**Background**

Orthopaedic workshops carve foam models of legs and feet, over which braces and prostheses are formed. Many still do it by hand. A young equipment company wants to sell them a seven-axis foam carving cell: a six-axis robot arm that carries a milling spindle, and a turntable for the blank. Its first cells must be in workshops within nine months. It expects to sell 40 a year.

**Goals**

- Carve L-shaped blanks up to 1.0 m high, turning within a 1.0 m circle, all round in one clamping.
- Cut 150 mm deep beside a standing wall of foam. Allow 20 N of side force at the cutter's tip.
- Keep the finished model within 1 mm of its data.
- Carry 7 kg on a tool flange to ISO 9409-1-50-4-M6, so that tools can be changed.
- Let one person swap blanks of the same size without tools, on a table at most 180 mm above the floor.
- Cost at most €45,000 to make, without the control cabinet, and at most €30,000 in one-off tooling.

**Constraints**

- All that stands on the floor fits in 2.0 m x 0.8 m. The concrete may be drilled.
- The cell weighs at most 240 kg without the cabinet.
- Fine foam dust is everywhere. The arm is sealed to IP65; the spindle and table are guarded from touch and chips.
- Dust is drawn off at the cutter, into the workshop's overhead duct.
- A separate cabinet supplies 320 V DC through its servo amplifiers, 24 V through a two-channel safety relay, and the spindle's inverter.
- After a stop the arm holds its load in any position. With the cabinet's 24 V still on, a person can free one joint at a time.

**Design reasoning**

## What the cutter asks for

A 16 mm cutter stands 186 mm out of its collet nut, for the 150 mm cut. A plain steel rod of that size first bends at about 330 Hz, or 19,800 rpm, and flutes lower this. The bought 1.5 kW spindle can do 24,000 rpm, so the inverter holds it to 10,000.

The worst static case is the arm stretched out level, with 7 kg on the flange and 20 N at the tip.

## Reaching round a 1 m blank

Axis 7 stands 1085 mm from axis 1. That leaves 585 mm between axis 1 and the swinging blank.

| Choice | Taken | Alternative, and why it loses |
|---|---|---|
| Height | 655 mm pedestal, shoulder axis at 1133 mm. Cutting down on the blank's top takes 953 mm from shoulder to wrist | Arm on the floor: 1354 mm, beyond the 1300 mm of both links |
| Links | 650 + 650 mm | 500 + 500 mm: a downward cut 150 mm above the table's centre takes 994 of 1000 mm, so the arm is almost straight |
| Spindle | Across the flange, 160 mm from axis 5 | In line: 7 kg at 0.22 m and 20 N at 0.58 m make 27 N m, over the wrist reducer's 24 |
| Wrist gears | Strain wave reducers | Worms: 0.05 mm of play at a 20 mm radius becomes 1 mm at the tip, 389 mm out |

## Torque, axis by axis

The link masses are estimates: upper arm 20 kg, elbow 16, forearm 9, wrist 3, with their centres 0.28, 0.65, 1.11 and 1.33 m from axis 2. The payload's centre is at 1.46 m.

| Axis | Need, N m | Motor x ratio, N m | Rated, N m |
|---|---|---|---|
| 1 | 20 N x 1.74 m = 35, plus acceleration | 8.2 x 81 = 664 | 490 |
| 2 | 394 weight + 34 cutting = 428 | 664 | 490 |
| 3 | 116 + 21 = 137 | 2.9 x 81 = 235 | 185 |
| 4 | 12 + 8 = 20 | 1.2 x 50 = 60 | 39 |
| 5 | 12 + 8 = 20 | 0.64 x 80 = 51 | 24 |
| 6 | 2 + 7 = 9 | 0.48 x 50 = 24 | 12 |
| 7 | 20 N x 0.5 m = 10 | 2.4 x 50 = 120 | 100 |

Axes 1 and 2 share one drive, which saves a design and a set of spares. The bought reducers of axes 1 to 4 contain the main bearings, so the links need none. Ten M10 screws on an 84 mm circle hold the upper arm. At 1200 N m peak and a friction of 0.15, each needs 1200 / 0.042 / 0.15 / 10 = 19 kN of preload. Under a 16 mm head over an 11 mm hole, that presses the casting at 19,000 / 106 = 180 MPa, near the yield of heat-treated A356. The model has no washers there yet, so seats, screw class and tightening have to be worked out.

## A wrist that leaves room for leads

Motor 5 lies across the forearm and drives its reducer through a belt. Motor 6 rides in the wrist body. The reducer carries one side of the body, and a hollow trunnion in a 70 x 90 x 10 bearing carries the other. Motor 6's leads pass through that trunnion.

## A table under 180 mm

An upright servo 150 mm long, a 12.7 mm plate and a 19 mm platter already make 182 mm, without a gear. So the servo lies flat and drives a right-angle gearbox. Gearbox, crossed roller bearing, hub and platter stack to 157 mm. A slit collar and a keyless locking assembly clamp the shafts, so no key can rattle on reversal.

Four jaws slide in T-slots. Two have serrated plates, and two have hand levers that press the blank against those.

## Making 40 a year

Milling the upper arm from solid would start from about 65 kg of aluminium for a part of under 20 kg. Steel moulds for seven different castings don't fit the tooling sum or the nine months. Patterns for sand casting are cheaper and quicker to make, at the price of about 2.5 mm of stock on machined faces.

| Pieces | Material | Process |
|---|---|---|
| Base, shoulder, upper arm, elbow, forearm, two covers | aluminium A356 | sand cast, milled |
| Wrist housing and body, motor plate, spindle adapter, jaws, platter | aluminium 6061-T6 | milled |
| Motor housings, cable sleeves, caps, bearing housing | aluminium 6061-T6 | turned |
| Rotor shafts, trunnion, adapter hub, table hub | steel C45 | turned |
| Tool flange; stop blocks | 42CrMo4 | turned; milled |
| Stop dog, slot nuts | steel C45 | milled |
| Pedestal, foot, top, table and nut plates | steel S235 | laser cut; pedestal halves folded, then welded to foot and top plates |
| Junction box, floor beam, motor bracket | steel DC01 | laser cut, folded |
| Connector plate, floor plate, nameplate | aluminium 5052-H32 | cut from sheet and plate |
| Scales, barrel cover | stainless 304 | laser cut |
| Insulating rings; stop buffers; nozzle | phenolic; TPU; PVC | machined |
| Lead drum | PA12 | powder printed |
| Shoulder gasket; brake board | foam; FR4 | cut from sheet; made as a circuit board |

Motors, reducers, brakes, encoders, bearings, seals, belt, plugs, levers and spindle are bought.

## Leads through turning joints

Cables outside the arm would snag and gather dust, so the harness runs through the hollow drives. Sleeves with bores of 28, 23 and 20 mm keep it off the turning shafts. Each motor or signal lead ends in its own slim plug, which passes the sleeves.

Axis 1 twists 0.51 m of harness by 180 degrees, or 353 degrees a metre; the cables are rated for 360. Axis 4 winds a coil in the forearm, and axis 5 winds two thin leads like a clock spring.

The dust hose and the spindle's lead run outside. With them fitted, the controller keeps axis 1 within 90 degrees of the table, and axes 4 and 6 within 60 degrees of their working position.

## Stopping and holding

Axis 2's brake holds 12 x 81 = 972 N m against 394. Axis 3's holds 405 against 116, and axis 4's 2 x 50 = 100 against 12. Axis 1 stands upright, so weight doesn't turn it. A key selector and a button free one brake at a time.

Axes 1 to 3 have steel stops and plastic buffers. With about 44 kg m² about axis 1, a hit at 60 degrees a second brings 24 J, which they are meant for. The motor's geared rotor adds about 10 J, so they are still to be tested. At full speed the arm alone would bring about 730 J, which they don't take. The safety controller therefore watches the braking ramp, and lets an axis reach its range's end at 20 degrees a second at most: 34 x (20 / 60)² = 4 J. On axis 2 the arm's weight can add 394 x sin 130° x 0.052 = 16 J over the 3 degrees to the buffer, which makes 20 J. The limit is set before the arm first runs.

## Building and servicing it

1. Weld the pedestal. On site, space it from the table plate with the floor beam, and anchor both.
2. Build the drives on the bench. Dowels are pressed into the bare links and slip into slots in the reducers, so no press force goes through a bearing.
3. Mount base, shoulder, upper arm, elbow and forearm in turn, threading the leads plug first. The shoulder's cover and the upper arm's caps open onto the screws of axes 1 to 3, and the forearm's open end onto those of axis 4.
4. Build the wrist apart, and screw it on.
5. Tie the harness, close the covers, and fit the spindle, hose and table.

## Check against the brief

- **1.0 m blank, all round:** to be tested. The two reaches above, 953 and 994 mm, lie within the wrist's 391 to 1300 mm. But both turn axis 6 by 128 degrees from its working position, over the 60 that the hose allows, so with the hose on the blank's top must be cut from the side. Collisions on real paths are open, and so is the grip, as the jaws hold only the lowest 50 mm. The blank drawn in the program is 1.0 m high and turns within the 1.0 m circle.
- **150 mm cut:** met, 186 mm.
- **20 N side force:** met in torque at every axis.
- **1 mm accuracy:** to be tested.
- **7 kg, ISO flange:** met. Axis 2 is the tightest, 428 of 490 N m.
- **Blank swap without tools:** met for equal blanks. Another size needs a spanner.
- **Table height:** met, 157 mm.
- **Floor space:** met without the fence, about 1.66 x 0.63 m. Missed with it, as a fence round the blank's 1.0 m circle is wider than 0.8 m. It must also stand clear of the arm, whose cutter reaches 1.74 m from axis 1 unless the safety controller keeps it nearer. Question to the buyer: may it stand outside that space, and count apart from the 240 kg?
- **Mass:** met by estimate, 117 kg of arm and 94 kg of the rest, 211 kg without the fence. Missed with it, as that leaves 29 kg, and panels of 3 mm polycarbonate, 2 m high and close round pedestal and blank, 1.85 x 1.0 m, alone weigh about 41. Room for the arm adds to that.
- **IP65 arm:** to be tested; the elbow has a port for a leak test.
- **Spindle and table guarded:** missed, as only live parts are guarded. Neither is sealed against dust, and the turning cutter and table have no guard, so the cell needs a fence. Its panels must stop thrown pieces, and its gate must stay locked until arm, table and cutter stand still.
- **Dust at the cutter:** missed. The nozzle ends 203 mm short of the cutter's tip, where the air moves at only about 1% of its speed in the nozzle. It needs a mouth that stays near the cut, which isn't in the model yet, and then a test.
- **Cabinet supply:** met. The six brakes draw 80 W / 24 V = 3.3 A, through a 5 A fuse.
- **Holding after a stop:** met on axes 1 to 4. To be tested on axes 5 and 6, where the brakes in the bought motors must hold 12 / 80 = 0.15 and 2 / 50 = 0.04 N m.
- **Freeing one joint:** met while the 24 V is on. Freed at axis 2, the arm sinks unless someone supports it. Once the amplifiers are off, the cabinet therefore shorts the motor windings of axes 2 and 3, so that a freed arm sinks slowly; how fast has to be worked out and tested.
- **Nine months:** not shown. The times for patterns, castings, bought drives, building and tests have to be added up.
- **Cost and tooling:** not costed, so both the €45,000 and the €30,000 stay open. Sand patterns, the shared drive and folded steel serve them.

I also accept that the wrist must come off for a belt change, and that a stop buffer is replaced after a hit.

These open points hold up the cell's release:

- The fence, which the model that follows doesn't have. Its place, panels and gate have to be worked out once the buyer has answered.
- The speed at which a freed arm sinks with its windings shorted.
- The dust nozzle's mouth, and the seats of the M10 screws.
- The sums for cost, tooling and delivery, from suppliers' offers.

design.py (build123d, millimetres) builds the pieces and their assembly, and ends with product, the parts list, where each made piece names the folder of its shop programs. Its other words: bodies: what moves as one, the first standing still; joins: how the copies of a body hold; joints: a tree, each at 0 in the pose drawn; stops: copies that meet at the end of a range; couples: gears, screws, belts and cables; followers: pushed along until they touch; cables: drawn only; order: each copy with the way it comes from, and how far; show: about six seconds of the product at work; stands: false if it is held, hung or bolted down; mounted: what a wall, door or bench holds; yearly: how many are made in a year; spec: the ratings, loads, sizes and flows of such a product; drives: what moves each axis; tools: tool points with their payload. Part 1 of 5:

FILE: design.py
"""Seven-axis foam carving cell: a six-axis arm on a pedestal, a milling spindle and a floor turntable."""
import functools
import math
from collections import defaultdict, namedtuple
from dataclasses import dataclass

from build123d import *


ADD, CUT, KEEP = Mode.ADD, Mode.SUBTRACT, Mode.INTERSECT

# ---------------------------------------------------------------- axes and pose
PEDESTAL_H = 655  # floor to the arm's foot
SHOULDER_Z, SHOULDER_OUT = 478, 50  # axis 2 above the foot, and ahead of axis 1
UPPER_ARM, FOREARM, FOREARM_ASIDE, FLANGE_Z = 650, 650, 50, 100
TABLE_Y, TABLE_TOP = -1085, 157
Q1, Q2, Q3, Q4, Q5, Q6, Q7 = 15.5, 55.5, 117.5, -32, 6.5, 52, 2  # the axes' angles as the cell stands
WRIST_TILT = 17  # the wrist's joint face leans this far

RANGES = {1: (-180, 180), 2: (-130, 147.5), 3: (-145, 145), 4: (-270, 270), 5: (-140, 115), 6: (-270, 270)}

F0 = Pos(0, 0, PEDESTAL_H)
F1 = F0 * Rot(0, 0, Q1) * Pos(0, -SHOULDER_OUT, SHOULDER_Z)
F2 = F1 * Rot(Q2, 0, 0)
F3 = F2 * Pos(FOREARM_ASIDE, 0, UPPER_ARM) * Rot(Q3, 0, 0)
F4 = F3 * Rot(0, 0, Q4)
WRIST_IN_FOREARM = Pos(0, 0, FOREARM) * Rot(-WRIST_TILT, 0, 0)
FW = F4 * WRIST_IN_FOREARM
F5 = F4 * Pos(0, 0, FOREARM) * Rot(Q5, 0, 0)
F6 = F5 * Rot(0, 0, Q6)
FT = Pos(0, TABLE_Y, 0)
F7 = FT * Pos(0, 0, TABLE_TOP) * Rot(0, 0, Q7)
WORLD = Location()

# ---------------------------------------------------------------- shop sizes
PITCH = {3: 0.5, 4: 0.7, 5: 0.8, 6: 1.0, 8: 1.25, 10: 1.5, 12: 1.75, 16: 1.5, 20: 1.5}
TAP_DRILL = {3: 2.5, 4: 3.3, 5: 4.2, 6: 5.0, 8: 6.8, 10: 8.5, 12: 10.2, 16: 14.5, 20: 18.5}
CLEAR = {3: 3.4, 4: 4.5, 5: 5.5, 6: 6.6, 8: 9.0, 10: 11.0, 12: 13.5}
HEAD_D = {3: 5.5, 4: 7, 5: 8.5, 6: 10, 8: 13, 10: 16, 12: 18}  # ISO 4762
KEY_AF = {3: 2.5, 4: 3, 5: 4, 6: 5, 8: 6, 10: 8, 12: 10}
SINK_D = {3: 6.72, 4: 8.96, 5: 11.2, 6: 13.44}  # ISO 10642
SHEET_2, SHEET_3, SHEET_5, PLATE_12, PLATE_16 = 1.9, 3.04, 4.76, 12.7, 15.88  # stock thicknesses
DRILL_POINT = 0.3  # of the diameter
STOCK = 2.5  # on machined faces of castings
LEAD = 0.5  # lead-in chamfers
EDGE_BREAK = 0.4  # on the cut edges that a hand meets
SLIP = 0.04  # play of pilots and bonded seats
BOND = 0.03  # play of bonded bearing rings, and of a dowel in its slot
PRESS = 0.03  # a pressed dowel's hole is reamed this much under size
SEAL_GRIP = 0.4  # a shaft seal's rubber rim is this much over its bore
CORD, CORD_GROOVE = 2.5, (3.2, 1.95)  # O-rings between flat faces, and their groove's width and depth

Holes = namedtuple("Holes", "on spots d depth kind through head", defaults=("drill", False, None))
Holes.__doc__ = "Holes into a plane. kind: drill, tap, ream or sink; head: (diameter, depth) of a counterbore, or a countersink's diameter."
Ring = namedtuple("Ring", "on inner outer top floor wall lead", defaults=("", None))
Ring.__doc__ = "A machined ring of a plane, from top down to floor. wall: bore or boss; lead: height of its chamfered edge."
Recess = namedtuple("Recess", "on hole d top floor")
Recess.__doc__ = "A screw seat that is faced from behind, through a hole."
Slot = namedtuple("Slot", "on length width depth")
Slot.__doc__ = "A slot with round ends, along the plane's x axis."
Arc = namedtuple("Arc", "on r width start end depth")
Arc.__doc__ = "A slot with round ends, along a circle about the plane's origin from one angle to another."
Groove = namedtuple("Groove", "on path")
Groove.__doc__ = "An O-ring's groove in a plane, along a closed wire."
Dress = namedtuple("Dress", "on runs")
Dress.__doc__ = "Straight edges of the face in a plane that the hand grinder breaks. Each run is its corners, with the metal on its left."


def circle_of(pcd, n, start=0.0):
    return [(pcd / 2 * math.cos(a), pcd / 2 * math.sin(a)) for a in (math.radians(start + 360 * k / n) for k in range(n))]


def polar(r, angle):
    return circle_of(2 * r, 1, angle)[0]


def corners(x, y):
    return [(x, y), (-x, y), (-x, -y), (x, -y)]


def mirrored(spots):
    """The same spots, seen from the plane's other side."""
    return [(x, -y) for x, y in spots]


def level(z):
    return Plane.XY.offset(z)


def flipped(on, z=0.0):
    """The plane at height z of another, facing the other way."""
    return Plane(on.from_local_coords((0, 0, z)), on.x_dir, -on.z_dir)


def radial(on, r, angle):
    """The same plane, moved out to a radius; its x axis points outward."""
    return Plane(on.location * Rot(0, 0, angle) * Pos(r, 0, 0))


def along_x(x, y=0.0, z=0.0, way=1):
    return Plane((x, y, z), (0, 1, 0), (way, 0, 0))


def along_y(y, x=0.0, z=0.0, way=1):
    return Plane((x, y, z), (1, 0, 0), (0, way, 0))


def outline(points, on=Plane.XY):
    return Face(Wire.make_polygon([on.from_local_coords((x, y, 0)) for x, y in points]))


def oval(a, b, on):
    return Face(Wire([Edge.make_ellipse(a, b, on)]))


def spun(profile, on=Plane.XY):
    """A solid of revolution about the plane's normal, from (diameter, height) corners."""
    face = Face(Wire.make_polygon([on.from_local_coords((d / 2, 0, z)) for d, z in profile]))
    return Solid.revolve(face, 360, Axis(on.origin, on.z_dir))


def turned(profile, on=Plane.XY, mode=ADD):
    add(spun(profile, on), mode=mode)


def tube(outer, inner, z0, z1, on=Plane.XY, mode=ADD):
    turned([(inner, z0), (outer, z0), (outer, z1), (inner, z1)], on, mode)


def block(x0, x1, y0, y1, z0, z1, on=Plane.XY, mode=ADD):
    extrude(outline([(x0, y0), (x1, y0), (x1, y1), (x0, y1)], on.offset(z0)), z1 - z0, dir=on.z_dir, mode=mode)


def stadium(length, width):
    with BuildSketch() as shape:
        SlotOverall(length, width)
    return shape.face()


def rounded_rectangle(length, width, radius):
    with BuildSketch() as shape:
        RectangleRounded(length, width, radius)
    return shape.face()


def arc_slot(r, width, start, end):
    with BuildSketch() as shape:
        if end - start < 360:
            SlotArc(Edge.make_circle(r, start_angle=start, end_angle=end), width)
        else:
            Circle(r + width / 2)
            Circle(r - width / 2, mode=CUT)
    return shape.face()


def sector(r, width, half, corner):
    """A piece of a ring with radial ends, so many degrees to each side of the x axis."""
    with BuildSketch() as shape:
        with BuildLine():
            inner = CenterArc((0, 0), r - width / 2, -half, 2 * half)
            outer = CenterArc((0, 0), r + width / 2, -half, 2 * half)
            Line(inner @ 0, outer @ 0)
            Line(inner @ 1, outer @ 1)
        make_face()
        fillet(shape.vertices(), corner)
    return shape.face()


def dowel_slot(on, d, depth):
    """Takes a dowel that only clocks a piece: close across the plane's x axis, and free along it."""
    return Slot(on, d + 1.5, d + BOND, depth)


def zero_mark(on, d, z, angle):
    """A dimple in a round skin, drilled from clear of its draft. Two face each other across a seam when their axis stands at 0."""
    clear = 1
    return Holes(Plane(radial(on, d / 2 + clear, angle).location * Pos(0, 0, z) * Rot(0, 90, 0)), [(0, 0)], 3, clear + 1.2)


def hexagon(across_flats):
    return circle_of(across_flats / math.cos(math.pi / 6), 6)


def hole_profile(h):
    top = [(0, 0), (h.d, 0)]
    if h.kind == "sink":
        top = [(0, 0), (h.head, 0), (h.d, (h.d - h.head) / 2)]
    elif h.head:
        top = [(0, 0), (h.head[0], 0), (h.head[0], -h.head[1]), (h.d, -h.head[1])]
    if h.through:
        return top + [(h.d, -h.depth), (0, -h.depth)]
    core, deep = drilled(h)
    step = [(h.d, -h.depth), (core, -h.depth)] if core != h.d else []
    return top + step + [(core, -deep), (0, -deep - DRILL_POINT * core)]


def drilled(h):
    """Diameter and full depth of the drill that goes first."""
    if h.kind == "tap":
        return TAP_DRILL[h.d], h.depth + 2 * PITCH[h.d]
    return (round(h.d - 0.2, 1), h.depth + 1) if h.kind == "ream" else (h.d, h.depth)


def machine(*features):
    """Cuts holes, slots, arcs, grooves, rings and recesses from the part that is being built."""
    for f in features:
        if isinstance(f, Holes):
            add([spun(hole_profile(f), Plane(f.on.from_local_coords((x, y, 0)), f.on.x_dir, f.on.z_dir)) for x, y in f.spots], mode=CUT)
        elif isinstance(f, Slot):
            extrude(f.on * stadium(f.length, f.width), f.depth, dir=-f.on.z_dir, mode=CUT)
        elif isinstance(f, Arc):
            extrude(f.on * arc_slot(*f[1:5]), f.depth, dir=-f.on.z_dir, mode=CUT)
        elif isinstance(f, Groove):
            outside, inside = (f.path.offset_2d(way * CORD_GROOVE[0] / 2) for way in (1, -1))
            extrude(f.on * Face(outside, [inside]), CORD_GROOVE[1], dir=-f.on.z_dir, mode=CUT)
        elif isinstance(f, Recess):
            tube(f.d, 0, f.floor, f.top, f.on, CUT)
        else:
            tube(f.outer, f.inner, f.floor, f.top + 0.5, f.on, CUT)
            if f.lead is not None:
                d, way = (f.outer, 1) if f.wall == "bore" else (f.inner, -1)
                turned([(d - way, f.lead - LEAD - 0.5), (d + way * 2 * (LEAD + 0.2), f.lead + 0.2), (d - way, f.lead + 0.2)], f.on, CUT)


def faces_in(shape, on):
    """The flat faces of a shape that lie in a plane."""
    return [f for f in shape.faces().filter_by(GeomType.PLANE) if abs(on.to_local_coords(f.center()).Z) < 0.001 and abs(f.normal_at().dot(on.z_dir)) > 0.9999]


def rim_in(shape, on):
    """The outline of the largest of them."""
    return max(faces_in(shape, on), key=lambda f: f.area).outer_wire()


def break_rims(piece, *planes):
    """Breaks the outer edge of the face that the part being built has in each plane."""
    chamfer([edge for on in planes for edge in rim_in(piece, on).edges()], EDGE_BREAK)


def dress(*features):
    """Cuts the hand grinder's bevel along each run, from the part that is being built."""
    air = EDGE_BREAK / 2
    section = [(-air, -EDGE_BREAK - air), (EDGE_BREAK + air, air), (-air, air)]
    passes = [(on, on.from_local_coords((*a, 0)), on.from_local_coords((*b, 0))) for on, runs in features for run in runs for a, b in zip(run, run[1:])]
    add([Solid.extrude(outline(section, Plane(a, on.z_dir.cross(b - a), b - a)), b - a) for on, a, b in passes], mode=CUT)


def cord_ring(groove):
    """An O-ring as it lies in a groove."""
    with BuildPart() as ring:
        with BuildSketch(Plane(groove.path.position_at(0), z_dir=groove.path.tangent_at(0))):
            Circle(CORD / 2)
        sweep(path=groove.path)
    return ring.part


def threads_of(*groups):
    """The tapped holes of a bought unit, for its entry in the product."""
    return [{"male": False, "d": h.d, "pitch": PITCH[h.d], "from": list(h.on.from_local_coords((x, y, 0))), "to": list(h.on.from_local_coords((x, y, -h.depth)))}
            for h in groups for x, y in h.spots]


# ---------------------------------------------------------------- keyed, latching plugs of the harness
# Each lead has a slim plug of its own, which passes every sleeve on its way with all the other leads in it.
HEAVY_PLUG, POWER_PLUG, SIGNAL_PLUG = (13, 13), (7.5, 8.5), (7.5, 10)  # length and width
SOCKET_H, PLUG_ASIDE = 5, 6.5  # a motor's two sockets: their height, and how far each lies from their middle
PLUG_WALL, PLUG_BODY, LATCH_W, LATCH_T, LATCH_RIDGE = 0.8, 14, 5, 1, 0.5
# Table motor and spindle have a round socket. Its plug passes the junction box's hole and panel nut.
ROUND_SOCKET, ROUND_PLUG, ANGLED_PLUG = (15, 10, 11), (18, 40), (21, 28)  # thread, height and bore; diameter and length; height and length of the outlet
ROUND_GRIP = 8  # the thread that the plug's nut takes
EARTH_SCREW = (4, 6.7, 8, 4)  # thread, its length under the washer, the washer's diameter, and the head's height


def keyed_outline(size, inset, on):
    a, b = size[0] / 2 - inset, size[1] / 2 - inset
    return outline([(a, b), (-a, b), (-a, 1.2 - b), (1.2 - a, -b), (a, -b)], on)


def plug_places(power):
    """The size of a motor's power plug and of its signal plug, and the place of each along y."""
    return (power, PLUG_ASIDE), (SIGNAL_PLUG, -PLUG_ASIDE)


def socket_shells(power, on):
    """Adds a motor's two sockets, with the ridges for their plugs' latches, to the part that is being built."""
    for (length, width), y in plug_places(power):
        at = Plane(on.location * Pos(0, y))
        block(-length / 2, length / 2, -width / 2, width / 2, 0, SOCKET_H, at)
        block(length / 2, length / 2 + LATCH_RIDGE, -LATCH_W / 2, LATCH_W / 2, SOCKET_H - 1.5, SOCKET_H, at)
        extrude(keyed_outline((length, width), PLUG_WALL, at.offset(1)), SOCKET_H, dir=on.z_dir, mode=CUT)


def make_plug(size):
    """It lies as its socket does."""
    length, width = size
    gap, back = LATCH_RIDGE + 0.1, LATCH_RIDGE + 0.1 + LATCH_T
    latch = [(0, PLUG_BODY), (back, PLUG_BODY), (back, -4), (gap + 0.4, -4), (0.1, -2), (0.1, -1.55), (gap, -1.55), (gap, PLUG_BODY - 3), (0, PLUG_BODY - 3)]
    with BuildPart() as plug:
        block(-length / 2, length / 2, -width / 2, width / 2, SOCKET_H, SOCKET_H + PLUG_BODY)
        extrude(keyed_outline(size, PLUG_WALL + 0.05, level(1.1)), SOCKET_H - 1.1, dir=(0, 0, 1))
        extrude(outline([(length / 2 + x, SOCKET_H + z) for x, z in latch], Plane.XZ), LATCH_W / 2, both=True)
    return plug.part


def round_socket(on):
    """Adds a round socket to the motor that is being built."""
    d, height, bore = ROUND_SOCKET
    turned([(0, 0), (d, 0), (d, height), (bore, height), (bore, 2), (0, 2)], on)


def make_round_plug(angled):
    """It lies as its socket does; the angled one points along -y."""
    (thread_d, height, bore), (d, length), (outlet_z, outlet) = ROUND_SOCKET, ROUND_PLUG, ANGLED_PLUG
    top = outlet_z + d / 2 if angled else length
    with BuildPart() as plug:
        turned([(0, 3), (bore - 0.1, 3), (bore - 0.1, height), (thread_d, height), (thread_d, height - ROUND_GRIP), (d, height - ROUND_GRIP), (d, height + 2), (d - 1, height + 2),
                (d - 1, top - 2), (d - 4, top), (0, top)])
        if angled:
            tube(d - 4, 0, 0, outlet, along_y(0, z=outlet_z, way=-1))
    return plug.part


def make_earth_screw():
    d, length, washer, head = EARTH_SCREW
    with BuildPart() as screw:
        turned([(0, -length), (d, -length), (d, 0), (washer, 0), (washer, 1.3), (HEAD_D[d], 1.3), (HEAD_D[d], head), (0, head)])
        extrude(outline(hexagon(KEY_AF[d]), level(head)), d / 2, dir=(0, 0, -1), mode=CUT)
    return screw.part


# ---------------------------------------------------------------- hollow joint drives
DRIVE_KEY = (14, 5, 3)  # DIN 6885, low form
DRIVE_KEY_SINK = 1.9
REAR_BEARING_W, REAR_WALL, SPIGOT_LEN, ENCODER_H, PILOT_DEPTH, CASE_FRONT, SLEEVE_FLANGE = 7, 9.5, 18, 10, 4, -6, 3
BRAKE_REGISTER, READER_GAP, READER_PEG = 2, 0.5, (2, 2.5)  # the housing centres the brake, and two pegs place the encoder's reader on that
SOCKET_EARS, SOCKET_FOOT = [(-3.3, -16.5), (-3.3, 16.5)], 3
BRAKE_NOTCH, LEAD_HOLE, HOUSING_EARTH_Y = (-13.5, 7.5), 8.5, -9  # the stator's lead and the housing's earth screw lie in a notch of the brake
WINDING_PLAY = 0.8  # the rear end winding lies in an insulating ring, which also stops the stator
POST, POST_EYE, TIE = (8, 30), (4.2, 2.5, 2), (3.6, 1.2)  # the harness is tied to a post behind drives 2 and 4; its eye's width, height and roof; the tie's section
BUNDLES = {2: 23, 4: 14.5}  # the harness's diameter there
# Hard stops: a steel block lies in a seat of the reducer's case. Its lug runs in a groove of the driven link, and meets a buffer just beyond each end of the range.
# The safety controller watches a braking ramp, so that an axis reaches a range's end at 20 degrees a second at most: 4 J, to which the arm's weight adds 16 J on axis 2. A buffer is changed after a hit.
STOP_ANGLE, STOP_OVERRUN, STOP_DEPTH, STOP_PLAY, LUG_HALF, LUG_CORNER, STOP_FOOT_CORNER = 45, 3, 14, 0.5, 10, 1, 3
HUB_RIB = 6  # the link's floor is so much thicker over the groove
# Axis 1 turns all round, so its lug is short and pushes a dog that floats between the buffers, in a deeper pocket.
DOG_HALF, DOG_PLAY, DOG_GROOVE = 15, 0.2, 8
DOG_TRAVEL = RANGES[1][1] + STOP_OVERRUN - (180 - LUG_HALF - DOG_HALF)
Stop = namedtuple("Stop", "r width buffer foot foot_t screws thread length")
Stop.__doc__ = "buffer: the angle from its face to the middle of its round back; foot, screws: their angles to each side of the lug."


@dataclass(frozen=True)
class Drive:
    """One size of drive. It lies along z with the reducer's output face at z = 0 and the motor below."""
    name: str
    ratio: int
    length: float  # of the reducer
    output: tuple  # diameter, bolt circle, screws, thread
    flange: tuple  # diameter, bolt circle, screws, thread, thickness
    pilot: float
    input_d: float
    ties: tuple  # bolt circle, thread, screw length
    housing: tuple  # diameter of flange and of body
    stator: tuple  # diameter, bore, stack, end winding, bare rim, slots
    rotor_bore: float
    shaft: tuple  # bore, keyed seats, encoder seat
    bearing: tuple  # bore, outside
    brake: tuple  # diameter, length, bolt circle, thread, screw length
    encoder_d: float
    sleeve: tuple  # outside, bore
    seal: tuple  # bore, outside, width
    mouth: float  # the fixed link's face
    hub: tuple  # the driven link's floor: thickness, cable hole
    dowel: tuple  # diameter, length, and its radius on the output
    power: tuple  # the motor's plug, and the diameter of its leads
    stop: Stop = None

    flange_top = property(lambda s: CASE_FRONT - s.flange[3])
    seat = property(lambda s: s.flange_top - s.flange[4])
    front = property(lambda s: 2 - s.length)  # where the motor housing meets the reducer
    stack_top = property(lambda s: s.front - 3 - s.stator[3])
    stack_end = property(lambda s: s.stack_top - s.stator[2])
    wall = property(lambda s: s.stack_end - s.stator[3] - 4)
    back = property(lambda s: s.wall - REAR_WALL)
    brake_end = property(lambda s: s.back - s.brake[1])
    shaft_end = property(lambda s: s.brake_end - ENCODER_H - 1)
    tail = property(lambda s: s.shaft_end - 3.5)
    winding_d = property(lambda s: s.stator[0] - 2 * s.stator[4])
    lead_r = property(lambda s: s.winding_d / 2 - 4)
    key_z = property(lambda s: (s.front + SPIGOT_LEN / 2, s.back - s.brake[1] / 2))
    keyways = property(lambda s: [Slot(key_seat(s.shaft[1], z), *DRIVE_KEY[:2], DRIVE_KEY_SINK) for z in s.key_z])
    output_spots = property(lambda s: circle_of(s.output[1], s.output[2], 90 + 180 / s.output[2]))
    flange_spots = property(lambda s: circle_of(s.flange[1], s.flange[2], 180 / s.flange[2]))
    tie_spots = property(lambda s: circle_of(s.ties[0], 4))
    brake_spots = property(lambda s: circle_of(s.brake[2], 3, 60))
    reader_on = property(lambda s: Plane((0, 0, s.brake_end), (-0.5, math.sqrt(0.75), 0), (0, 0, -1)))
    reader_spots = property(lambda s: [(s.encoder_d / 2 + 7, y) for y in (-9, 9)])
    peg_spots = property(lambda s: [(s.encoder_d / 2 + 7, y) for y in (-4, 4)])
    socket_on = property(lambda s: Plane((s.lead_r - 0.5, 0, s.brake_end), (1, 0, 0), (0, 0, -1)))
    post_on = property(lambda s: Plane((0, -s.brake[2] / 2, s.brake_end), (0, -1, 0), (0, 0, -1)))
    output_slot = property(lambda s: dowel_slot(radial(Plane.XY, s.dowel[2], 90), s.dowel[0], s.dowel[1] / 2 + 0.5))
    output_taps = property(lambda s: Holes(Plane.XY, s.output_spots, s.output[3], 2 * s.output[3], "tap"))
    sleeve_taps = property(lambda s: Holes(Plane.XY, circle_of(s.sleeve[0] + 9, 4, 45), 3, 7, "tap"))
    brake_taps = property(lambda s: [Holes(s.reader_on, s.reader_spots, 3, 5.5, "tap"), Holes(s.socket_on, SOCKET_EARS, 3, 6.5, "tap"), Holes(s.post_on, [(0, 0)], 4, 7.5, "tap")])
    housing_holes = property(lambda s: [
        Holes(level(s.front), s.tie_spots, s.ties[1], 12, "tap"),
        Holes(flipped(Plane.XY, s.back), [(x, -y) for x, y in s.brake_spots], s.brake[3], REAR_WALL, "tap", True),
        Holes(flipped(Plane.XY, s.back), [(s.lead_r, 0)], LEAD_HOLE, REAR_WALL, "drill", True), s.earth_tap])
    earth_tap = property(lambda s: Holes(flipped(Plane.XY, s.back), [(s.lead_r, -HOUSING_EARTH_Y)], EARTH_SCREW[0], REAR_WALL, "tap", True))
    sleeve_holes = property(lambda s: Holes(level(SLEEVE_FLANGE), s.sleeve_taps.spots, CLEAR[3], SLEEVE_FLANGE, "drill", True))


LARGE = Drive("Large", 81, 70, (120, 84, 10, 10), (190, 175, 12, 8, 16), 160, 60, (144, 5, 65), (156, 128), (115, 87, 50, 6.5, 2.8, 24), 72,
              (34, 45, 40), (50, 65), (110, 26, 98, 4, 35), 56, (31, 28), (176, 196, 10), 8, (20, 66), (6, 12, 52), (HEAVY_PLUG, 7.5), Stop(72, 16, 17.5, 30, 12, 23, 6, 16))
MEDIUM = Drive("Medium", 81, 52, (80, 66, 10, 8), (130, 118, 12, 5, 12), 106, 50, (94, 4, 50), (102, 96), (85, 63, 26, 5.5, 2.2, 18), 51,
               (29, 38, 35), (40, 52), (86, 20, 74, 3, 25), 46, (26, 23), (118, 134, 8), 6, (18, 48), (5, 10, 33), (POWER_PLUG, 4.5), Stop(48, 10, 11.5, 36, 10, 28, 4, 12))
SMALL = Drive("Small", 50, 45, (68, 54, 8, 5), (110, 100, 8, 5, 10), 90, 42, (79, 3, 40), (87, 80), (70, 51, 18, 5, 2, 18), 40,
              (25, 32, 30), (35, 47), (70, 18, 59, 3, 25), 42, (23, 20), (114, 128, 7), -55, (12, 42), (5, 10, 27), (POWER_PLUG, 4.5))
STOP_BLOCKS = {1: ("Base stop block", LARGE, DOG_GROOVE), 2: ("Shoulder stop block", LARGE, STOP_DEPTH), 3: ("Elbow stop block", MEDIUM, STOP_DEPTH)}  # by axis, with the groove's depth
STOP_SEAT = Plane(Rot(0, 0, STOP_ANGLE))


def make_reducer_case(s):
    with BuildPart() as case:
        turned([(s.output[0] + 0.2, CASE_FRONT), (s.pilot, CASE_FRONT), (s.pilot, s.flange_top), (s.flange[0], s.flange_top), (s.flange[0], s.seat),
                (s.pilot, s.seat), (s.pilot, -s.length), (s.housing[0] + SLIP, -s.length), (s.housing[0] + SLIP, s.front), (s.input_d + 0.2, s.front),
                (s.input_d + 0.2, s.front + 8), (s.output[0] + 0.2, s.front + 8)])
        machine(Holes(level(s.flange_top), s.flange_spots, CLEAR[s.flange[3]], s.flange[4], through=True),
                Holes(level(CASE_FRONT), s.tie_spots, CLEAR[s.ties[1]], CASE_FRONT - s.front, through=True, head=(HEAD_D[s.ties[1]] + 0.6, s.ties[1] + 0.5)),
                dowel_slot(radial(level(s.flange_top), s.flange[1] / 2, 0), s.dowel[0], s.flange[4]))
        if s.stop:
            r, width, _, half, thick, *_ = s.stop
            extrude(STOP_SEAT.offset(CASE_FRONT) * sector(r, width + 0.2, half + math.degrees(SLIP / r), STOP_FOOT_CORNER), thick, dir=(0, 0, -1), mode=CUT)
            machine(stop_taps(s))
    return case.part


def make_reducer_output(s):
    with BuildPart() as output:
        turned([(s.sleeve[0] + 0.1, 0), (s.output[0] - 1, 0), (s.output[0], -0.5), (s.output[0], s.front + 8.1), (s.input_d + 0.2, s.front + 8.1),
                (s.input_d + 0.2, -12), (s.sleeve[0] + 0.1, -12)])
        machine(s.output_taps, s.sleeve_taps, s.output_slot)
    return output.part


def make_reducer_input(s):
    with BuildPart() as shaft:
        turned([(s.shaft[0], -12.1), (s.input_d, -12.1), (s.input_d, s.front), (s.shaft[1], s.front), (s.shaft[1], s.front + SPIGOT_LEN + 1), (s.shaft[0], s.front + SPIGOT_LEN + 1)])
        block(0, s.shaft[1] / 2 + 1.4, -DRIVE_KEY[1] / 2, DRIVE_KEY[1] / 2, s.front, s.front + SPIGOT_LEN, mode=CUT)
    return shaft.part


def motor_housing_profile(s):
    """Outside and inside, each from the reducer's end."""
    rim = s.back - BRAKE_REGISTER
    outside = [(s.housing[0] - 1, s.front), (s.housing[0], s.front - 0.5), (s.housing[0], s.front - 18), (s.housing[1], s.front - 18), (s.housing[1], rim + 1), (s.housing[1] - 2, rim)]
    seat = s.stator[0] + SLIP
    inside = [(seat + 1, s.front), (seat, s.front - 0.5), (seat, s.wall), (s.bearing[1] + 1, s.wall), (s.bearing[1] + BOND, s.wall - 0.5),
              (s.bearing[1] + BOND, s.wall - REAR_BEARING_W), (s.bearing[1] - 4, s.wall - REAR_BEARING_W), (s.bearing[1] - 4, s.back),
              (s.brake[0] + SLIP, s.back), (s.brake[0] + SLIP, rim + 0.5), (s.brake[0] + 1, rim)]
    return outside, inside


def make_motor_housing(s):
    outside, inside = motor_housing_profile(s)
    with BuildPart() as housing:
        turned(outside + inside[::-1])
        machine(*s.housing_holes)
    return housing.part


def insulating_ring_profile(s):
    """Outside and inside, each from the stator's end."""
    outer, inner = s.stator[0], s.winding_d + WINDING_PLAY
    return [(outer, s.stack_end), (outer, s.wall)], [(inner + 2 * LEAD, s.stack_end), (inner, s.stack_end - LEAD), (inner, s.wall)]


def make_insulating_ring(s):
    outside, inside = insulating_ring_profile(s)
    with BuildPart() as ring:
        turned(outside + inside[::-1])
    return ring.part


def rotor_shaft_profile(s):
    keyed, seat, collar, ring = s.shaft[1] - 0.02, s.rotor_bore - SLIP, s.rotor_bore + 5, s.shaft[2] - SLIP
    top, journal_end = s.front + SPIGOT_LEN, s.wall - REAR_BEARING_W - 1
    return [(keyed - 1, top), (keyed, top - 0.5), (keyed, s.front), (s.input_d - 4, s.front), (s.input_d - 4, s.front - 2), (collar, s.front - 2), (collar, s.stack_top), (seat, s.stack_top),
            (seat, s.stack_end - 0.5), (seat - 1, s.stack_end - 1), (s.bearing[0] + 3, s.stack_end - 1), (s.bearing[0] + 3, s.wall), (s.bearing[0] - BOND, s.wall), (s.bearing[0] - BOND, journal_end + 0.5),
            (s.bearing[0] - 1, journal_end), (keyed, journal_end), (keyed, s.brake_end), (keyed - 1, s.brake_end - 0.5), (ring, s.brake_end - 0.5), (ring, s.shaft_end + 0.5), (ring - 1, s.shaft_end)]


def key_seat(d, z):
    """The plane that touches a shaft along z at +x."""
    return Plane((d / 2, 0, z), (0, 0, 1), (1, 0, 0))


def make_rotor_shaft(s):
    profile = rotor_shaft_profile(s)
    with BuildPart() as shaft:
        turned(profile + [(s.shaft[0], s.shaft_end), (s.shaft[0], profile[0][1])])
        machine(*s.keyways)
    return shaft.part


def make_stator(s):
    d, bore, _, winding, _, slots = s.stator
    with BuildPart() as part:
        tube(d, bore, s.stack_end, s.stack_top)
        with Locations((0, 0, (s.stack_end + s.stack_top) / 2)), PolarLocations(bore / 2, slots):
            Box(2.4, 1.2, s.stator[2], mode=CUT)
        for z, way in ((s.stack_top, 1), (s.stack_end, -1)):
            turned([(bore + 2.6, z), (s.winding_d, z), (s.winding_d, z + way * (winding - 1.5)), (s.winding_d - 3, z + way * winding), (bore + 5.6, z + way * winding), (bore + 2.6, z + way * (winding - 1.5))])
    return part.part


def plain_ring(outer, inner, z0, z1):
    with BuildPart() as ring:
        tube(outer, inner, z0, z1)
    return ring.part


def make_rotor(s):
    return plain_ring(s.stator[1] - 1.2, s.rotor_bore, s.stack_end, s.stack_top)


def make_brake_body(s):
    d, length, _, thread, _ = s.brake
    bore, room = s.shaft[1] + 8.4, 2 * s.lead_r - 11
    with BuildPart() as body:
        turned([(bore, s.back), (d, s.back), (d, s.brake_end), (bore, s.brake_end), (bore, s.back - 7.1), (room, s.back - 7.1), (room, s.back - 2.9), (bore, s.back - 2.9)])
        block(s.lead_r - 4.5, d, *BRAKE_NOTCH, s.brake_end, s.back, mode=CUT)
        machine(Holes(level(s.back), s.brake_spots, CLEAR[thread], length, through=True), *s.brake_taps, Holes(s.reader_on, s.peg_spots, READER_PEG[0] + BOND, READER_PEG[1] + 0.5))
    return body.part


def make_brake_disc(s):
    with BuildPart() as disc:
        tube(s.shaft[1] + 6.4, s.shaft[1], s.brake_end + 1, s.back - 1)
        tube(2 * s.lead_r - 12, s.shaft[1], s.back - 7, s.back - 3)
        block(0, s.shaft[1] / 2 + 1.4, -DRIVE_KEY[1] / 2, DRIVE_KEY[1] / 2, s.brake_end, s.back, mode=CUT)
    return disc.part


def make_encoder_ring(s):
    return plain_ring(s.encoder_d, s.shaft[2], s.brake_end - ENCODER_H, s.brake_end - 0.5)


def make_encoder_reader(s):
    r = s.encoder_d / 2
    with BuildPart() as reader:
        block(r + READER_GAP, r + 12, -13, 13, 0, 4, s.reader_on)
        block(r + READER_GAP, r + 12, -5.5, 5.5, 0, ENCODER_H, s.reader_on)
        for x, y in s.peg_spots:
            tube(READER_PEG[0], 0, -READER_PEG[1], 0, Plane(s.reader_on.location * Pos(x, y)))
        machine(Holes(s.reader_on.offset(4), s.reader_spots, CLEAR[3], 4, through=True))
    return reader.part


def make_drive_socket(s):
    """It stands over the notch through which the stator's leads come."""
    length, width = HEAVY_PLUG
    with BuildPart() as socket:
        block(-length / 2, 0, -20, 20, 0, SOCKET_FOOT)
        block(-length / 2, length / 2, -width, width, 0, SOCKET_FOOT)
        socket_shells(s.power[0], level(SOCKET_FOOT))
        machine(Holes(level(SOCKET_FOOT), SOCKET_EARS, CLEAR[3], SOCKET_FOOT, through=True))
    return socket.part


def sleeve_profile(s):
    d, bore = s.sleeve
    return ([(d + 17, SLEEVE_FLANGE), (d + 17, 0), (d, 0), (d, s.tail + 0.3), (d - 0.6, s.tail)],
            [(bore + 4, SLEEVE_FLANGE), (bore + 1.2, SLEEVE_FLANGE - 0.8), (bore, SLEEVE_FLANGE - 3), (bore, s.tail + 3), (bore + 1.2, s.tail)])


def make_cable_sleeve(s):
    outside, inside = sleeve_profile(s)
    with BuildPart() as sleeve:
        turned(outside + inside[::-1])
        machine(s.sleeve_holes)
    return sleeve.part


def make_harness_post():
    (d, length), (width, height, roof) = POST, POST_EYE
    with BuildPart() as post:
        turned([(0, -6), (4, -6), (4, 0), (d, 0), (d, length), (0, length)])
        block(-width / 2, width / 2, -d, d, length - roof - height, length - roof, mode=CUT)
    return post.part


def tie_loop(axis):
    """The inner radius of the tie behind a drive, and its plane over the post's foot."""
    r = (BUNDLES[axis] + POST_EYE[2] + 1) / 2
    return r, along_x(0, z=POST[1] - POST_EYE[2] + math.sqrt(r ** 2 - (POST[0] / 2) ** 2))


def make_harness_tie(axis):
    """It lies as its post does."""
    r, on = tie_loop(axis)
    with BuildPart() as tie:
        tube(2 * (r + TIE[1]), 2 * r, -TIE[0] / 2, TIE[0] / 2, on)
        block(r + TIE[1] / 2, r + 4.5, -3, 3, -TIE[0] / 2 - 1, TIE[0] / 2 + 1, on)
    return tie.part


def stop_holes(s):
    spots = [polar(s.stop.r, way * s.stop.screws) for way in (-1, 1)]
    return Holes(level(CASE_FRONT), spots, CLEAR[s.stop.thread], s.stop.foot_t, through=True, head=(HEAD_D[s.stop.thread] + 0.6, s.stop.thread + 0.3))


def stop_taps(s):
    return Holes(STOP_SEAT.offset(CASE_FRONT - s.stop.foot_t), stop_holes(s).spots, s.stop.thread, 2 * s.stop.thread, "tap")


def stop_outlines(s):
    """Of the block's foot and of its lug."""
    return sector(s.stop.r, s.stop.width, s.stop.foot, STOP_FOOT_CORNER), sector(s.stop.r, s.stop.width, LUG_HALF, LUG_CORNER)


def lug_top(groove):
    return groove - PILOT_DEPTH - STOP_PLAY


def make_stop_block(axis):
    """It lies about the x axis, with its foot flush with the reducer's case."""
    _, s, groove = STOP_BLOCKS[axis]
    foot, lug = stop_outlines(s)
    with BuildPart() as stop:
        extrude(level(CASE_FRONT) * foot, s.stop.foot_t, dir=(0, 0, -1))
        extrude(level(CASE_FRONT) * lug, lug_top(groove) - CASE_FRONT, dir=(0, 0, 1))
        machine(stop_holes(s))
    return stop.part


def stop_angles(first, last):
    """Where the two buffers' faces lie in a hub, for a lug that runs so far each way from its place at 0."""
    return STOP_ANGLE + first - STOP_OVERRUN - LUG_HALF, STOP_ANGLE + last + STOP_OVERRUN + LUG_HALF


BUFFER_ANGLES = {1: tuple(STOP_ANGLE + 180 + way * (DOG_TRAVEL + DOG_HALF) for way in (-1, 1)), 2: stop_angles(-RANGES[2][1], -RANGES[2][0]), 3: stop_angles(*RANGES[3])}
BUFFER_FLOORS, BUFFER_H = {1: DOG_GROOVE + STOP_DEPTH, 2: STOP_DEPTH, 3: STOP_DEPTH}, STOP_DEPTH - STOP_PLAY


def ring_groove(on):
    """The lug of axis 1 runs all round in it."""
    return Arc(flipped(on, -PILOT_DEPTH), LARGE.stop.r, LARGE.stop.width + 4 * STOP_PLAY, 0, 360, DOG_GROOVE)


def buffer_groove(axis, on):
    """Its round ends back the buffers."""
    stop, (first, last) = STOP_BLOCKS[axis][1].stop, BUFFER_ANGLES[axis]
    behind = stop.buffer - math.degrees((STOP_PLAY - SLIP) / stop.r)
    return Arc(flipped(on, BUFFER_FLOORS[axis] - STOP_DEPTH - PILOT_DEPTH), stop.r, stop.width + 2 * STOP_PLAY, -last - behind, behind - first, STOP_DEPTH)


def buffer_outline(s):
    with BuildSketch() as shape:
        add(arc_slot(s.stop.r, s.stop.width, 0, s.stop.buffer))
        with Locations((s.stop.r, 0)):
            Rectangle(2 * s.stop.width, s.stop.width, align=(Align.CENTER, Align.MAX), mode=CUT)
    return shape.face()


def make_stop_buffer(s):
    """Its face lies on y = 0. Turned over, it serves the groove's other end."""
    with BuildPart() as buffer:
        extrude(buffer_outline(s), BUFFER_H / 2, both=True)
    return buffer.part


DOG_ENDS = (CASE_FRONT + DOG_PLAY / 2, BUFFER_FLOORS[1] - PILOT_DEPTH - DOG_PLAY / 2)


def dog_outline():
    return sector(LARGE.stop.r, LARGE.stop.width + 2 * (STOP_PLAY - DOG_PLAY), DOG_HALF, LUG_CORNER)


def make_stop_dog():
    with BuildPart() as dog:
        extrude(level(DOG_ENDS[0]) * dog_outline(), DOG_ENDS[1] - DOG_ENDS[0], dir=(0, 0, 1))
    return dog.part


def make_seal_case(s):
    bore, outer, width = s.seal
    with BuildPart() as seal:
        turned([(outer + SEAL_GRIP, 0), (outer + SEAL_GRIP, width), (bore + 2.2, width), (bore + 2.2, width - 2), (outer - 4, width - 2), (outer - 4, 2.5), (bore + 2.2, 2), (bore + 2.2, 0)])
    return seal.part


def make_seal_sleeve(s):
    return plain_ring(s.seal[0] + 2, s.seal[0] + SLIP, 0, s.seal[2])


def mouth_room(s, on, ring_end):
    """The cored mouth of a link that takes a drive, with stock."""
    return spun([(0, ring_end - 4), (s.pilot - 5, ring_end - 4), (s.pilot - 5, s.seat + STOCK), (s.flange[0] - 3, s.seat + STOCK), (s.flange[0] - 3, s.mouth + 6), (0, s.mouth + 6)], on)


def case_dowel(s, on):
    return Holes(on.offset(s.seat), [(s.flange[1] / 2, 0)], s.dowel[0] - PRESS, s.dowel[1] / 2, "ream")


def mouth_cuts(s, on, outside, ring_end):
    seal_floor = s.mouth - s.seal[2] - 0.5
    return [Ring(on, s.flange[0] - 10, outside + 8, s.mouth + STOCK, s.mouth),
            Ring(on, s.flange[0] - 10, s.seal[1], s.mouth, seal_floor, "bore", s.mouth),
            Ring(on, s.pilot - 10, s.flange[0] + 1, seal_floor, s.seat, "bore"),
            Ring(on, s.pilot - 10, s.pilot + SLIP, s.seat, ring_end - 1, "bore", s.seat),
            Holes(on.offset(s.seat), s.flange_spots, s.flange[3], 2.25 * s.flange[3], "tap"), case_dowel(s, on)]


def hub_skin(s, on):
    """The cast spigot of a driven link, with stock."""
    return spun([(0, -PILOT_DEPTH - STOCK), (s.seal[0] + 5, -PILOT_DEPTH - STOCK), (s.seal[0] + 6, s.mouth + 3), (0, s.mouth + 3)], on)


def hub_cuts(s, on, outside=None):
    """What fits a driven link to a reducer's output: face, seal spigot, pilot, cable hole, screw seats and holes."""
    up, (thick, hole) = flipped(on), s.hub
    rim = [Ring(up, hole - 10, s.seal[0] + 12, PILOT_DEPTH + STOCK, PILOT_DEPTH), Ring(up, s.seal[0], outside + 8, PILOT_DEPTH, -s.mouth - 1, "boss", PILOT_DEPTH)] if outside else []
    return rim + [Ring(up, hole - 10, s.output[0] + SLIP, PILOT_DEPTH, 0, "bore", PILOT_DEPTH),
                  Ring(up, hole - 10, hole, 0, -thick - STOCK - 3, "bore"),
                  Recess(up, hole, s.output[1] + HEAD_D[s.output[3]] + 2, -thick, -thick - 4),
                  Holes(up, s.output_spots, CLEAR[s.output[3]], thick + 1, through=True)]


def hub_dowel(s, on):
    return Holes(flipped(on), mirrored([(0, s.dowel[2])]), s.dowel[0] - PRESS, s.dowel[1] / 2, "ream")


def hub_earth(s, on, r):
    """The link's earth screw stands between two screws of its hub."""
    return Holes(on.offset(s.hub[0]), [(0, -r)], EARTH_SCREW[0], 2 * EARTH_SCREW[0], "tap")


def hub_rib(s, on):
    """It lies on the link's floor, round the seat of the hub's screws."""
    floor, seat = s.hub[0] + STOCK, s.output[1] + HEAD_D[s.output[3]] + 2
    return spun([(seat + 3, floor - 1), (seat + 7, floor + HUB_RIB), (s.seal[1] + 20, floor + HUB_RIB), (s.seal[1] + 32, floor - 1)], on)


def hub_room(s, on):
    return spun([(0, -12), (s.hub[1] - 5, -12), (s.hub[1] - 5, s.hub[0] + 8), (0, s.hub[0] + 8)], on)


def casting(skin, room, cuts):
    with BuildPart() as link:
        add(skin)
        add(room, mode=CUT)
        machine(*cuts)
    return link.part


# ---------------------------------------------------------------- slanted covers
Lid = namedtuple("Lid", "on a b bevel height crown angles gasket")
LID_RIM, LID_CORD, LID_SEAT, LID_SLOT = 26, 20, 7.5, 12  # the rim that a cover lies on, and how far in its O-ring lies
EARTH_LUG = (16, 9)  # a lug of that rim takes the link's earth screw: its width, and how far in the screw stands
GASKET_T, SPACER = 1.5, (10, 5.3, 1)  # a foam gasket, and the ISO 7089 washers in it that set its squeeze
# Each cover: seat, half length and width, bevel, height, crown, its screws' angles, and whether it lies on a gasket or an O-ring; the far screw of each
SHOULDER_LID = Lid(Plane(Pos(-33, 6, 34) * Rot(0, -37, 0)), 139, 108, 24, 23, 8, (160, 280, 40), True)
ELBOW_LID = Lid(Plane(Pos(-44, 2, -17) * Rot(0, -122, 0)), 96, 86, 18, 21, 9, (0, 120, 240), False)


def lid_spots(lid):
    return [((lid.a - 13) * math.cos(math.radians(t)), (lid.b - 13) * math.sin(math.radians(t))) for t in lid.angles]


def lid_side(lid, above):
    """All that lies beyond a cover's seat."""
    return Solid.make_box(500, 500, 200, Plane(lid.on.from_local_coords((-250, -250, above)), lid.on.x_dir, lid.on.z_dir))


def lid_opening(lid):
    on, (width, reach) = lid.on.offset(-22), EARTH_LUG
    with BuildPart() as opening:
        extrude(oval(lid.a - LID_RIM, lid.b - LID_RIM, on), 30, dir=on.z_dir)
        extrude(on * Pos(LID_RIM - lid.a, 0) * stadium(2 * reach + width, width), 30, dir=on.z_dir, mode=CUT)
    return opening.part


def lid_earth(lid):
    return Holes(lid.on, [(LID_RIM + EARTH_LUG[1] - lid.a, 0)], EARTH_SCREW[0], 2 * EARTH_SCREW[0], "tap")


def lid_taps(lid):
    return Holes(lid.on, lid_spots(lid), 5, 10, "tap")


def dome(lid, inset, foot):
    """A bevelled, crowned oval: the cover's outside or, inset, its hollow."""
    r, top, lip = lid.b - inset, lid.height - min(inset, 5.5), 0 if inset else 5
    crest = min(lid.b - lid.bevel - min(inset, 3), r - 5)
    with BuildPart() as body:
        with BuildSketch(Plane.XZ):
            with BuildLine():
                Polyline((0, top + lid.crown), (0, foot), (r + 0.2, foot), (r - 0.2, lip + 0.1), (crest, top))
                ThreePointArc((crest, top), (crest / 2, top + 0.75 * lid.crown), (0, top + lid.crown))
            make_face()
        revolve(axis=Axis.Z)
    return body.part.transform_geometry(Matrix([[(lid.a - inset) / r, 0, 0, 0], [0, 1, 0, 0], [0, 0, 1, 0]]))


def lid_holes(lid):
    return Holes(level(LID_SEAT), lid_spots(lid), CLEAR[5], LID_SEAT, through=True)


def lid_slots(lid):
    """The screws' seats, which open toward the rim."""
    ways = [Vector(x, y).normalized() for x, y in lid_spots(lid)]
    return [Slot(Plane(Vector(x, y, LID_SEAT + 18) + out * 11, out, (0, 0, 1)), 22 + LID_SLOT, LID_SLOT, 18) for (x, y), out in zip(lid_spots(lid), ways)]


def lid_groove(lid):
    return Groove(flipped(Plane.XY), Wire([Edge.make_ellipse(lid.a - LID_CORD, lid.b - LID_CORD)]))


def make_cover(lid):
    with BuildPart() as part:
        add(dome(lid, 0, -STOCK))
        add(dome(lid, LID_RIM, -STOCK - 1), mode=CUT)
        block(-200, 200, -200, 200, -10, 0, mode=CUT)
        machine(*lid_slots(lid), lid_holes(lid))
        if not lid.gasket:
            machine(lid_groove(lid))
    return part.part


def gasket_sketch(lid):
    with BuildSketch() as gasket:
        Ellipse(lid.a - 0.5, lid.b - 0.5)
        Ellipse(lid.a - LID_RIM, lid.b - LID_RIM, mode=CUT)
        with Locations(*lid_spots(lid)):
            Circle((SPACER[0] - SEAL_GRIP) / 2, mode=CUT)
    return gasket.face()


def make_shoulder_gasket():
    return plate_of(gasket_sketch(SHOULDER_LID), GASKET_T)


def bulb(rows):
    """A smooth body along x through rows of x, centre y and z, half width and half height."""
    return Solid.make_loft([oval(max(b, h + 0.1), h, along_x(x, y, z)).outer_wire() for x, y, z, b, h in rows])


def column(rows):
    """A smooth body along z through rows of z, centre y and radius."""
    return Solid.make_loft([Wire([Edge.make_circle(r, Plane((0, y, z), (0, 1, 0), (0, 0, 1)))]) for z, y, r in rows])


# ---------------------------------------------------------------- base
SEAM_D, BASE_SEAM, BASE_STEP, BASE_PAD, BASE_BACK = 240, 243, 207, 40, 145
DRIVE_1 = level(BASE_SEAM - LARGE.mouth)
LARGE_RING_END = LARGE.seat - 28
FOOT_HALF = [(45, -160), (104, -96), (131, -20), (131, 58), (122, 122), (92, BASE_BACK - 3)]  # the foot's right half, from the front lug back
FOOT_SCREWS = [(0, -141), (108, 104), (-108, 104)]
FOOT_TAPER, FLANK_D, FLANK_HALF = 5, 292, [(8, -123), (160, -82), (160, 42), (60, 96)]  # the flanks run down flush with the foot, between its lugs
PORT_W, PORT_TOP, PORT_WINDOW, PORT_Z = 134, 184, (96, 140), 96  # the connector face at the back
PORT = along_y(BASE_BACK, z=PORT_Z)  # its local y points down
PORT_SCREWS = [(x, y) for x in (-60, 60) for y in (-76, 0, 76)]
FLOOR_D, FLOOR_RECESS, FLOOR_SCREWS = 216, 8, circle_of(202, 4, 45)  # the floor plate under the base

FOOT_SEAT, FOOT_DOWELS = 28, [(-120, 20), (120, 20)]
HARNESS_CLIP, HARNESS_CLIP_Y = (20, 1.5, 12, 20), 38  # bore, thickness, width, and its screw's offset
HARNESS_CLIP_Z = HARNESS_CLIP[0] / 2 + HARNESS_CLIP[1] + 0.5  # its centre over the floor plate
FLOOR_PLATE_TAP = Holes(level(SHEET_5), [(-HARNESS_CLIP[3], HARNESS_CLIP_Y)], 4, SHEET_5, "tap", True)  # the screw's thread lock seals it
BASE_TOP_CUTS = mouth_cuts(LARGE, DRIVE_1, SEAM_D, LARGE_RING_END)
UNDER = flipped(Plane.XY)
FLOOR_GROOVE = Groove(UNDER.offset(-FLOOR_RECESS), Wire.make_circle((185 + CORD) / 2))
BASE_FOOT_CUTS = [Ring(UNDER, 170, 352, STOCK, 0), Ring(UNDER, 170, FLOOR_D + 1, 0, -FLOOR_RECESS, "bore"), FLOOR_GROOVE, Holes(FLOOR_GROOVE.on, FLOOR_SCREWS, 5, 8.5, "tap"),
                  Holes(UNDER, mirrored(FOOT_DOWELS[:1]), 8.02, 11, "ream"), Slot(UNDER.shift_origin((*FOOT_DOWELS[1], 0)), 10, 8.03, 11)]
FOOT_WASHER = (20, 13, 2)  # ISO 7092, hardened
BASE_FOOT_HOLES = Holes(level(70), FOOT_SCREWS, CLEAR[12], 70, through=True, head=(FOOT_WASHER[0] + 1, 70 - FOOT_SEAT))
BASE_MARK = zero_mark(Plane.XY, SEAM_D, BASE_SEAM - 5, 90)
BASE_PORT_TAPS = Holes(PORT, PORT_SCREWS, 5, 14, "tap")


def foot_outline(inset=0.0, on=Plane.XY):
    half = [(x * (1 - inset / 140), y * (1 - inset / 140)) for x, y in FOOT_HALF]
    left = [(-x, y) for x, y in half]
    at = lambda points: [on.from_local_coords((x, y, 0)) for x, y in points]
    right, left = at(half), at(left)
    return Face(Wire([Edge.make_line(left[0], right[0]), Edge.make_three_point_arc(*right[:3]), *(Edge.make_line(a, b) for a, b in zip(right[2:], right[3:])),
                      Edge.make_line(right[-1], left[-1]), *(Edge.make_line(a, b) for a, b in zip(left[:1:-1], left[-2:1:-1])), Edge.make_three_point_arc(*left[2::-1])]))


def base_flanks():
    plan = FLANK_HALF + [(-x, y) for x, y in FLANK_HALF[::-1]]
    with BuildPart() as flanks:
        turned([(0, BASE_PAD - 10), (FLANK_D + 2, BASE_PAD - 10), (SEAM_D + 6, BASE_STEP - 3), (0, BASE_STEP - 3)])
        loft([outline([(share * x, share * y) for x, y in plan], level(z)) for z, share in ((0, 1), (BASE_STEP, 0.96))], ruled=True, mode=KEEP)
    return flanks.part


@functools.cache
def base_skin():
    r, top = SEAM_D / 2, BASE_SEAM + STOCK
    with BuildPart() as skin:
        with BuildSketch(Plane.XZ):
            with BuildLine():
                Polyline((r + 6.5, BASE_PAD + 32), (r + 3.5, BASE_STEP - 2), (r + 0.7, BASE_STEP + 2), (r, top), (0, top), (0, -STOCK), (185, -STOCK), (185, BASE_PAD - 1), (r + 38, BASE_PAD))
                RadiusArc((r + 38, BASE_PAD), (r + 6.5, BASE_PAD + 32), 33)
            make_face()
        revolve(axis=Axis.Z)
        add(base_flanks())
        loft([foot_outline(0, level(-STOCK - 1)), foot_outline(FOOT_TAPER, level(top + 1))], ruled=True, mode=KEEP)
        port = lambda inset, z: outline([(inset - PORT_W / 2 - 2, 60), (PORT_W / 2 + 2 - inset, 60), (PORT_W / 2 + 2 - inset, BASE_BACK + STOCK + 3.5 - inset), (inset - PORT_W / 2 - 2, BASE_BACK + STOCK + 3.5 - inset)], level(z))
        loft([port(0, -STOCK), port(3.5, PORT_TOP)], ruled=True)
    return skin.part


@functools.cache
def base_room():
    under = DRIVE_1.origin.Z + LARGE_RING_END
    with BuildPart() as room:
        turned([(0, -6), (180, -6), (180, 20), (216, 24), (228, 36), (224, under - 14), (196, under), (0, under)])
        add(mouth_room(LARGE, DRIVE_1, LARGE_RING_END))
        extrude(PORT.offset(10) * rounded_rectangle(*PORT_WINDOW, 10), 75, dir=(0, -1, 0))
    return room.part


def make_base():
    with BuildPart() as base:
        add(casting(base_skin(), base_room(), BASE_TOP_CUTS + BASE_FOOT_CUTS + [BASE_FOOT_HOLES]))
        block(-100, 100, BASE_BACK, BASE_BACK + 20, -10, PORT_TOP + 10, mode=CUT)
        machine(BASE_PORT_TAPS, BASE_MARK, *BASE_RIVETS)
        break_rims(base, level(BASE_SEAM), PORT)
    return base.part


# Connector plate, brake release and brake board, at the back of the base
PORT_PLATE, PORT_T, PORT_GROOVE = (PORT_W, 168), PLATE_12, Groove(UNDER, rounded_rectangle(105, 151, 14).outer_wire())
PLUG_Y, PLUG_CUTOUT, PLUG_SCREWS, PLUG_FLANGE = 50, (86, 36), corners(51.5, 16), 5  # a size 16 B bulkhead housing; its flange with the gasket
PLUG_OUTLINE, PLUG_GASKET = (113, 43, 4), (1.2, 1)  # the thickness of its gasket and of the flat seals of switches and lamp, free and fitted
PORT_ROW, AIR_INLETS, EARTH_X = 19, (-30, -12), 24
SWITCH_ROW, SELECTOR_X, BUTTON_X = -61, -24, 24  # the switches have the plate's upper half to themselves, for a gloved hand
BOARD, BOARD_T, BOARD_Y, BOARD_HOLES, STANDOFF_H = (90, 66), 1.6, -20, corners(41, 29), 10
AXIS_PLUGS, SUPPLY_PLUG, CABINET_PLUG, BUTTON_PLUG, PLUG_H = [(x, y) for y in (-26, -14) for x in (-24, 0, 24)], (-29, 26), (-4, 26.5), (26, 27), 7
EARTH_STUD_LEN = 22
BRAKE_WATTS = (19, 19, 17, 10, 8, 7)  # at 24 V, axes 1 to 6
# Screws go into blind holes; what passes through the plate has a sealing washer of its own.
PORT_PLATE_TAPS = [Holes(level(PORT_T), [(x, y + PLUG_Y) for x, y in PLUG_SCREWS], 4, 6.5, "tap"),
                   Holes(level(PORT_T), [(x, SWITCH_ROW) for x in (SELECTOR_X, BUTTON_X)], 16, PORT_T, "tap", True),
                   Holes(level(PORT_T), [(x, PORT_ROW) for x in (*AIR_INLETS, EARTH_X)], 6, PORT_T, "tap", True)]
PORT_PLATE_HOLES = Holes(level(PORT_T), PORT_SCREWS, CLEAR[5], PORT_T, through=True)
STANDOFF_TAPS = Holes(UNDER, mirrored((x, y + BOARD_Y) for x, y in BOARD_HOLES), 3, 5.5, "tap")


def connector_plate_sketch():
    with BuildSketch() as plate:
        RectangleRounded(*PORT_PLATE, 5)
        with Locations((0, PLUG_Y)):
            RectangleRounded(*PLUG_CUTOUT, 3, mode=CUT)
    return plate.face()


def plate_of(face, thickness, *holes):
    with BuildPart() as plate:
        extrude(face, thickness, dir=(0, 0, 1))
        machine(*holes)
    return plate.part


def make_connector_plate():
    return plate_of(connector_plate_sketch(), PORT_T, PORT_PLATE_HOLES, *PORT_PLATE_TAPS, STANDOFF_TAPS, PORT_GROOVE)


def floor_plate_sketch():
    with BuildSketch() as plate:
        Circle(FLOOR_D / 2)
        with Locations(*FLOOR_SCREWS):
            Circle(CLEAR[5] / 2, mode=CUT)
    return plate.face()


def make_floor_plate():
    return plate_of(floor_plate_sketch(), SHEET_5, FLOOR_PLATE_TAP)


def make_harness_clip():
    bore, thick, width, tab = HARNESS_CLIP
    with BuildPart() as clip:
        block(-tab - 6, 0, -width / 2, width / 2, 0, thick)
        tube(bore + 2 * thick, bore, -width / 2, width / 2, along_y(0, z=HARNESS_CLIP_Z))
        machine(Holes(level(thick), [(-tab, 0)], CLEAR[4], thick, through=True))
    return clip.part


def make_earth_stud():
    with BuildPart() as stud:
        extrude(outline(hexagon(10)), 5)
        tube(13, 0, 0, 1)
        tube(6, 0, -EARTH_STUD_LEN, 14)
    return stud.part


def make_harness_connector():
    length, width, _ = PLUG_OUTLINE
    with BuildPart() as plug:
        extrude(level(PLUG_GASKET[1]) * rounded_rectangle(*PLUG_OUTLINE), PLUG_FLANGE - PLUG_GASKET[1])
        extrude(level(PLUG_FLANGE) * rounded_rectangle(length - 20, width, 5), 23)
        extrude(level(14) * rounded_rectangle(length - 28, width - 8, 3), 14, mode=CUT)
        block(1 - PLUG_CUTOUT[0] / 2, PLUG_CUTOUT[0] / 2 - 1, 1 - PLUG_CUTOUT[1] / 2, PLUG_CUTOUT[1] / 2 - 1, -14, PLUG_GASKET[1])
        machine(Holes(level(PLUG_FLANGE), PLUG_SCREWS, CLEAR[4], PLUG_FLANGE, through=True))
    return plug.part


def make_connector_gasket():
    with BuildSketch() as gasket:
        RectangleRounded(*PLUG_OUTLINE)
        RectangleRounded(*PLUG_CUTOUT, 3, mode=CUT)
    return plate_of(gasket.face(), PLUG_GASKET[0], Holes(level(PLUG_GASKET[0]), PLUG_SCREWS, CLEAR[4], PLUG_GASKET[0], through=True))


def make_release_button():
    """Its head lies 2 deep in a guard collar that a gloved finger enters."""
    with BuildPart() as button:
        turned([(0, -22), (12, -22), (12, -10), (16, -10), (16, 0), (22, 0), (27, 3), (27, 9), (24, 9), (22, 4), (14, 4), (14, 7), (0, 7)])
    return button.part


def make_brake_selector():
    """Its key is out."""
    with BuildPart() as selector:
        turned([(0, -22), (12, -22), (12, -10), (16, -10), (16, 0), (20, 0), (20, 2), (14, 2), (14, 5), (0, 5)])
        extrude(level(5) * stadium(7, 2), 12, dir=(0, 0, -1), mode=CUT)
    return selector.part


def make_standoff():
    with BuildPart() as post:
        extrude(outline(hexagon(5.5)), STANDOFF_H)
        tube(3, 0, -4.5, 0)
        tube(3, 0, STANDOFF_H - 6, STANDOFF_H, mode=CUT)
    return post.part


def make_brake_board():
    with BuildPart() as board:
        extrude(rounded_rectangle(*BOARD, 2), BOARD_T)
        machine(Holes(level(BOARD_T), BOARD_HOLES, 3.2, BOARD_T, through=True))
    return board.part


NAMEPLATE, NAMEPLATE_T, NAMEPLATE_Z = (72, 40), 0.76, 80
NAMEPLATE_ARC = foot_outline(FOOT_TAPER * (NAMEPLATE_Z - NAMEPLATE[1] / 2) / BASE_SEAM).edges().filter_by(GeomType.CIRCLE).sort_by(Axis.X)[0]  # the flank under its lower edge
NAMEPLATE_R, NAMEPLATE_ANGLE = round(NAMEPLATE_ARC.radius + 0.1, 1), 188.5
NAMEPLATE_ON = Pos(NAMEPLATE_ARC.arc_center) * Rot(0, 0, NAMEPLATE_ANGLE) * Pos(0, 0, NAMEPLATE_Z)
RIVET, RIVET_EDGE = (2, 5, 3.6), 4  # shank, length and head
RIVET_SEATS = [Plane(Rot(0, 0, math.degrees(along / NAMEPLATE_R)) * Pos(NAMEPLATE_R + NAMEPLATE_T, 0, 0) * Rot(0, 90, 0)) for along in (RIVET_EDGE, NAMEPLATE[0] - RIVET_EDGE)]
BASE_RIVETS = [Holes(Plane(NAMEPLATE_ON * on.location), [(0, 0)], RIVET[0] - 0.05, RIVET[1] + 0.5) for on in RIVET_SEATS]
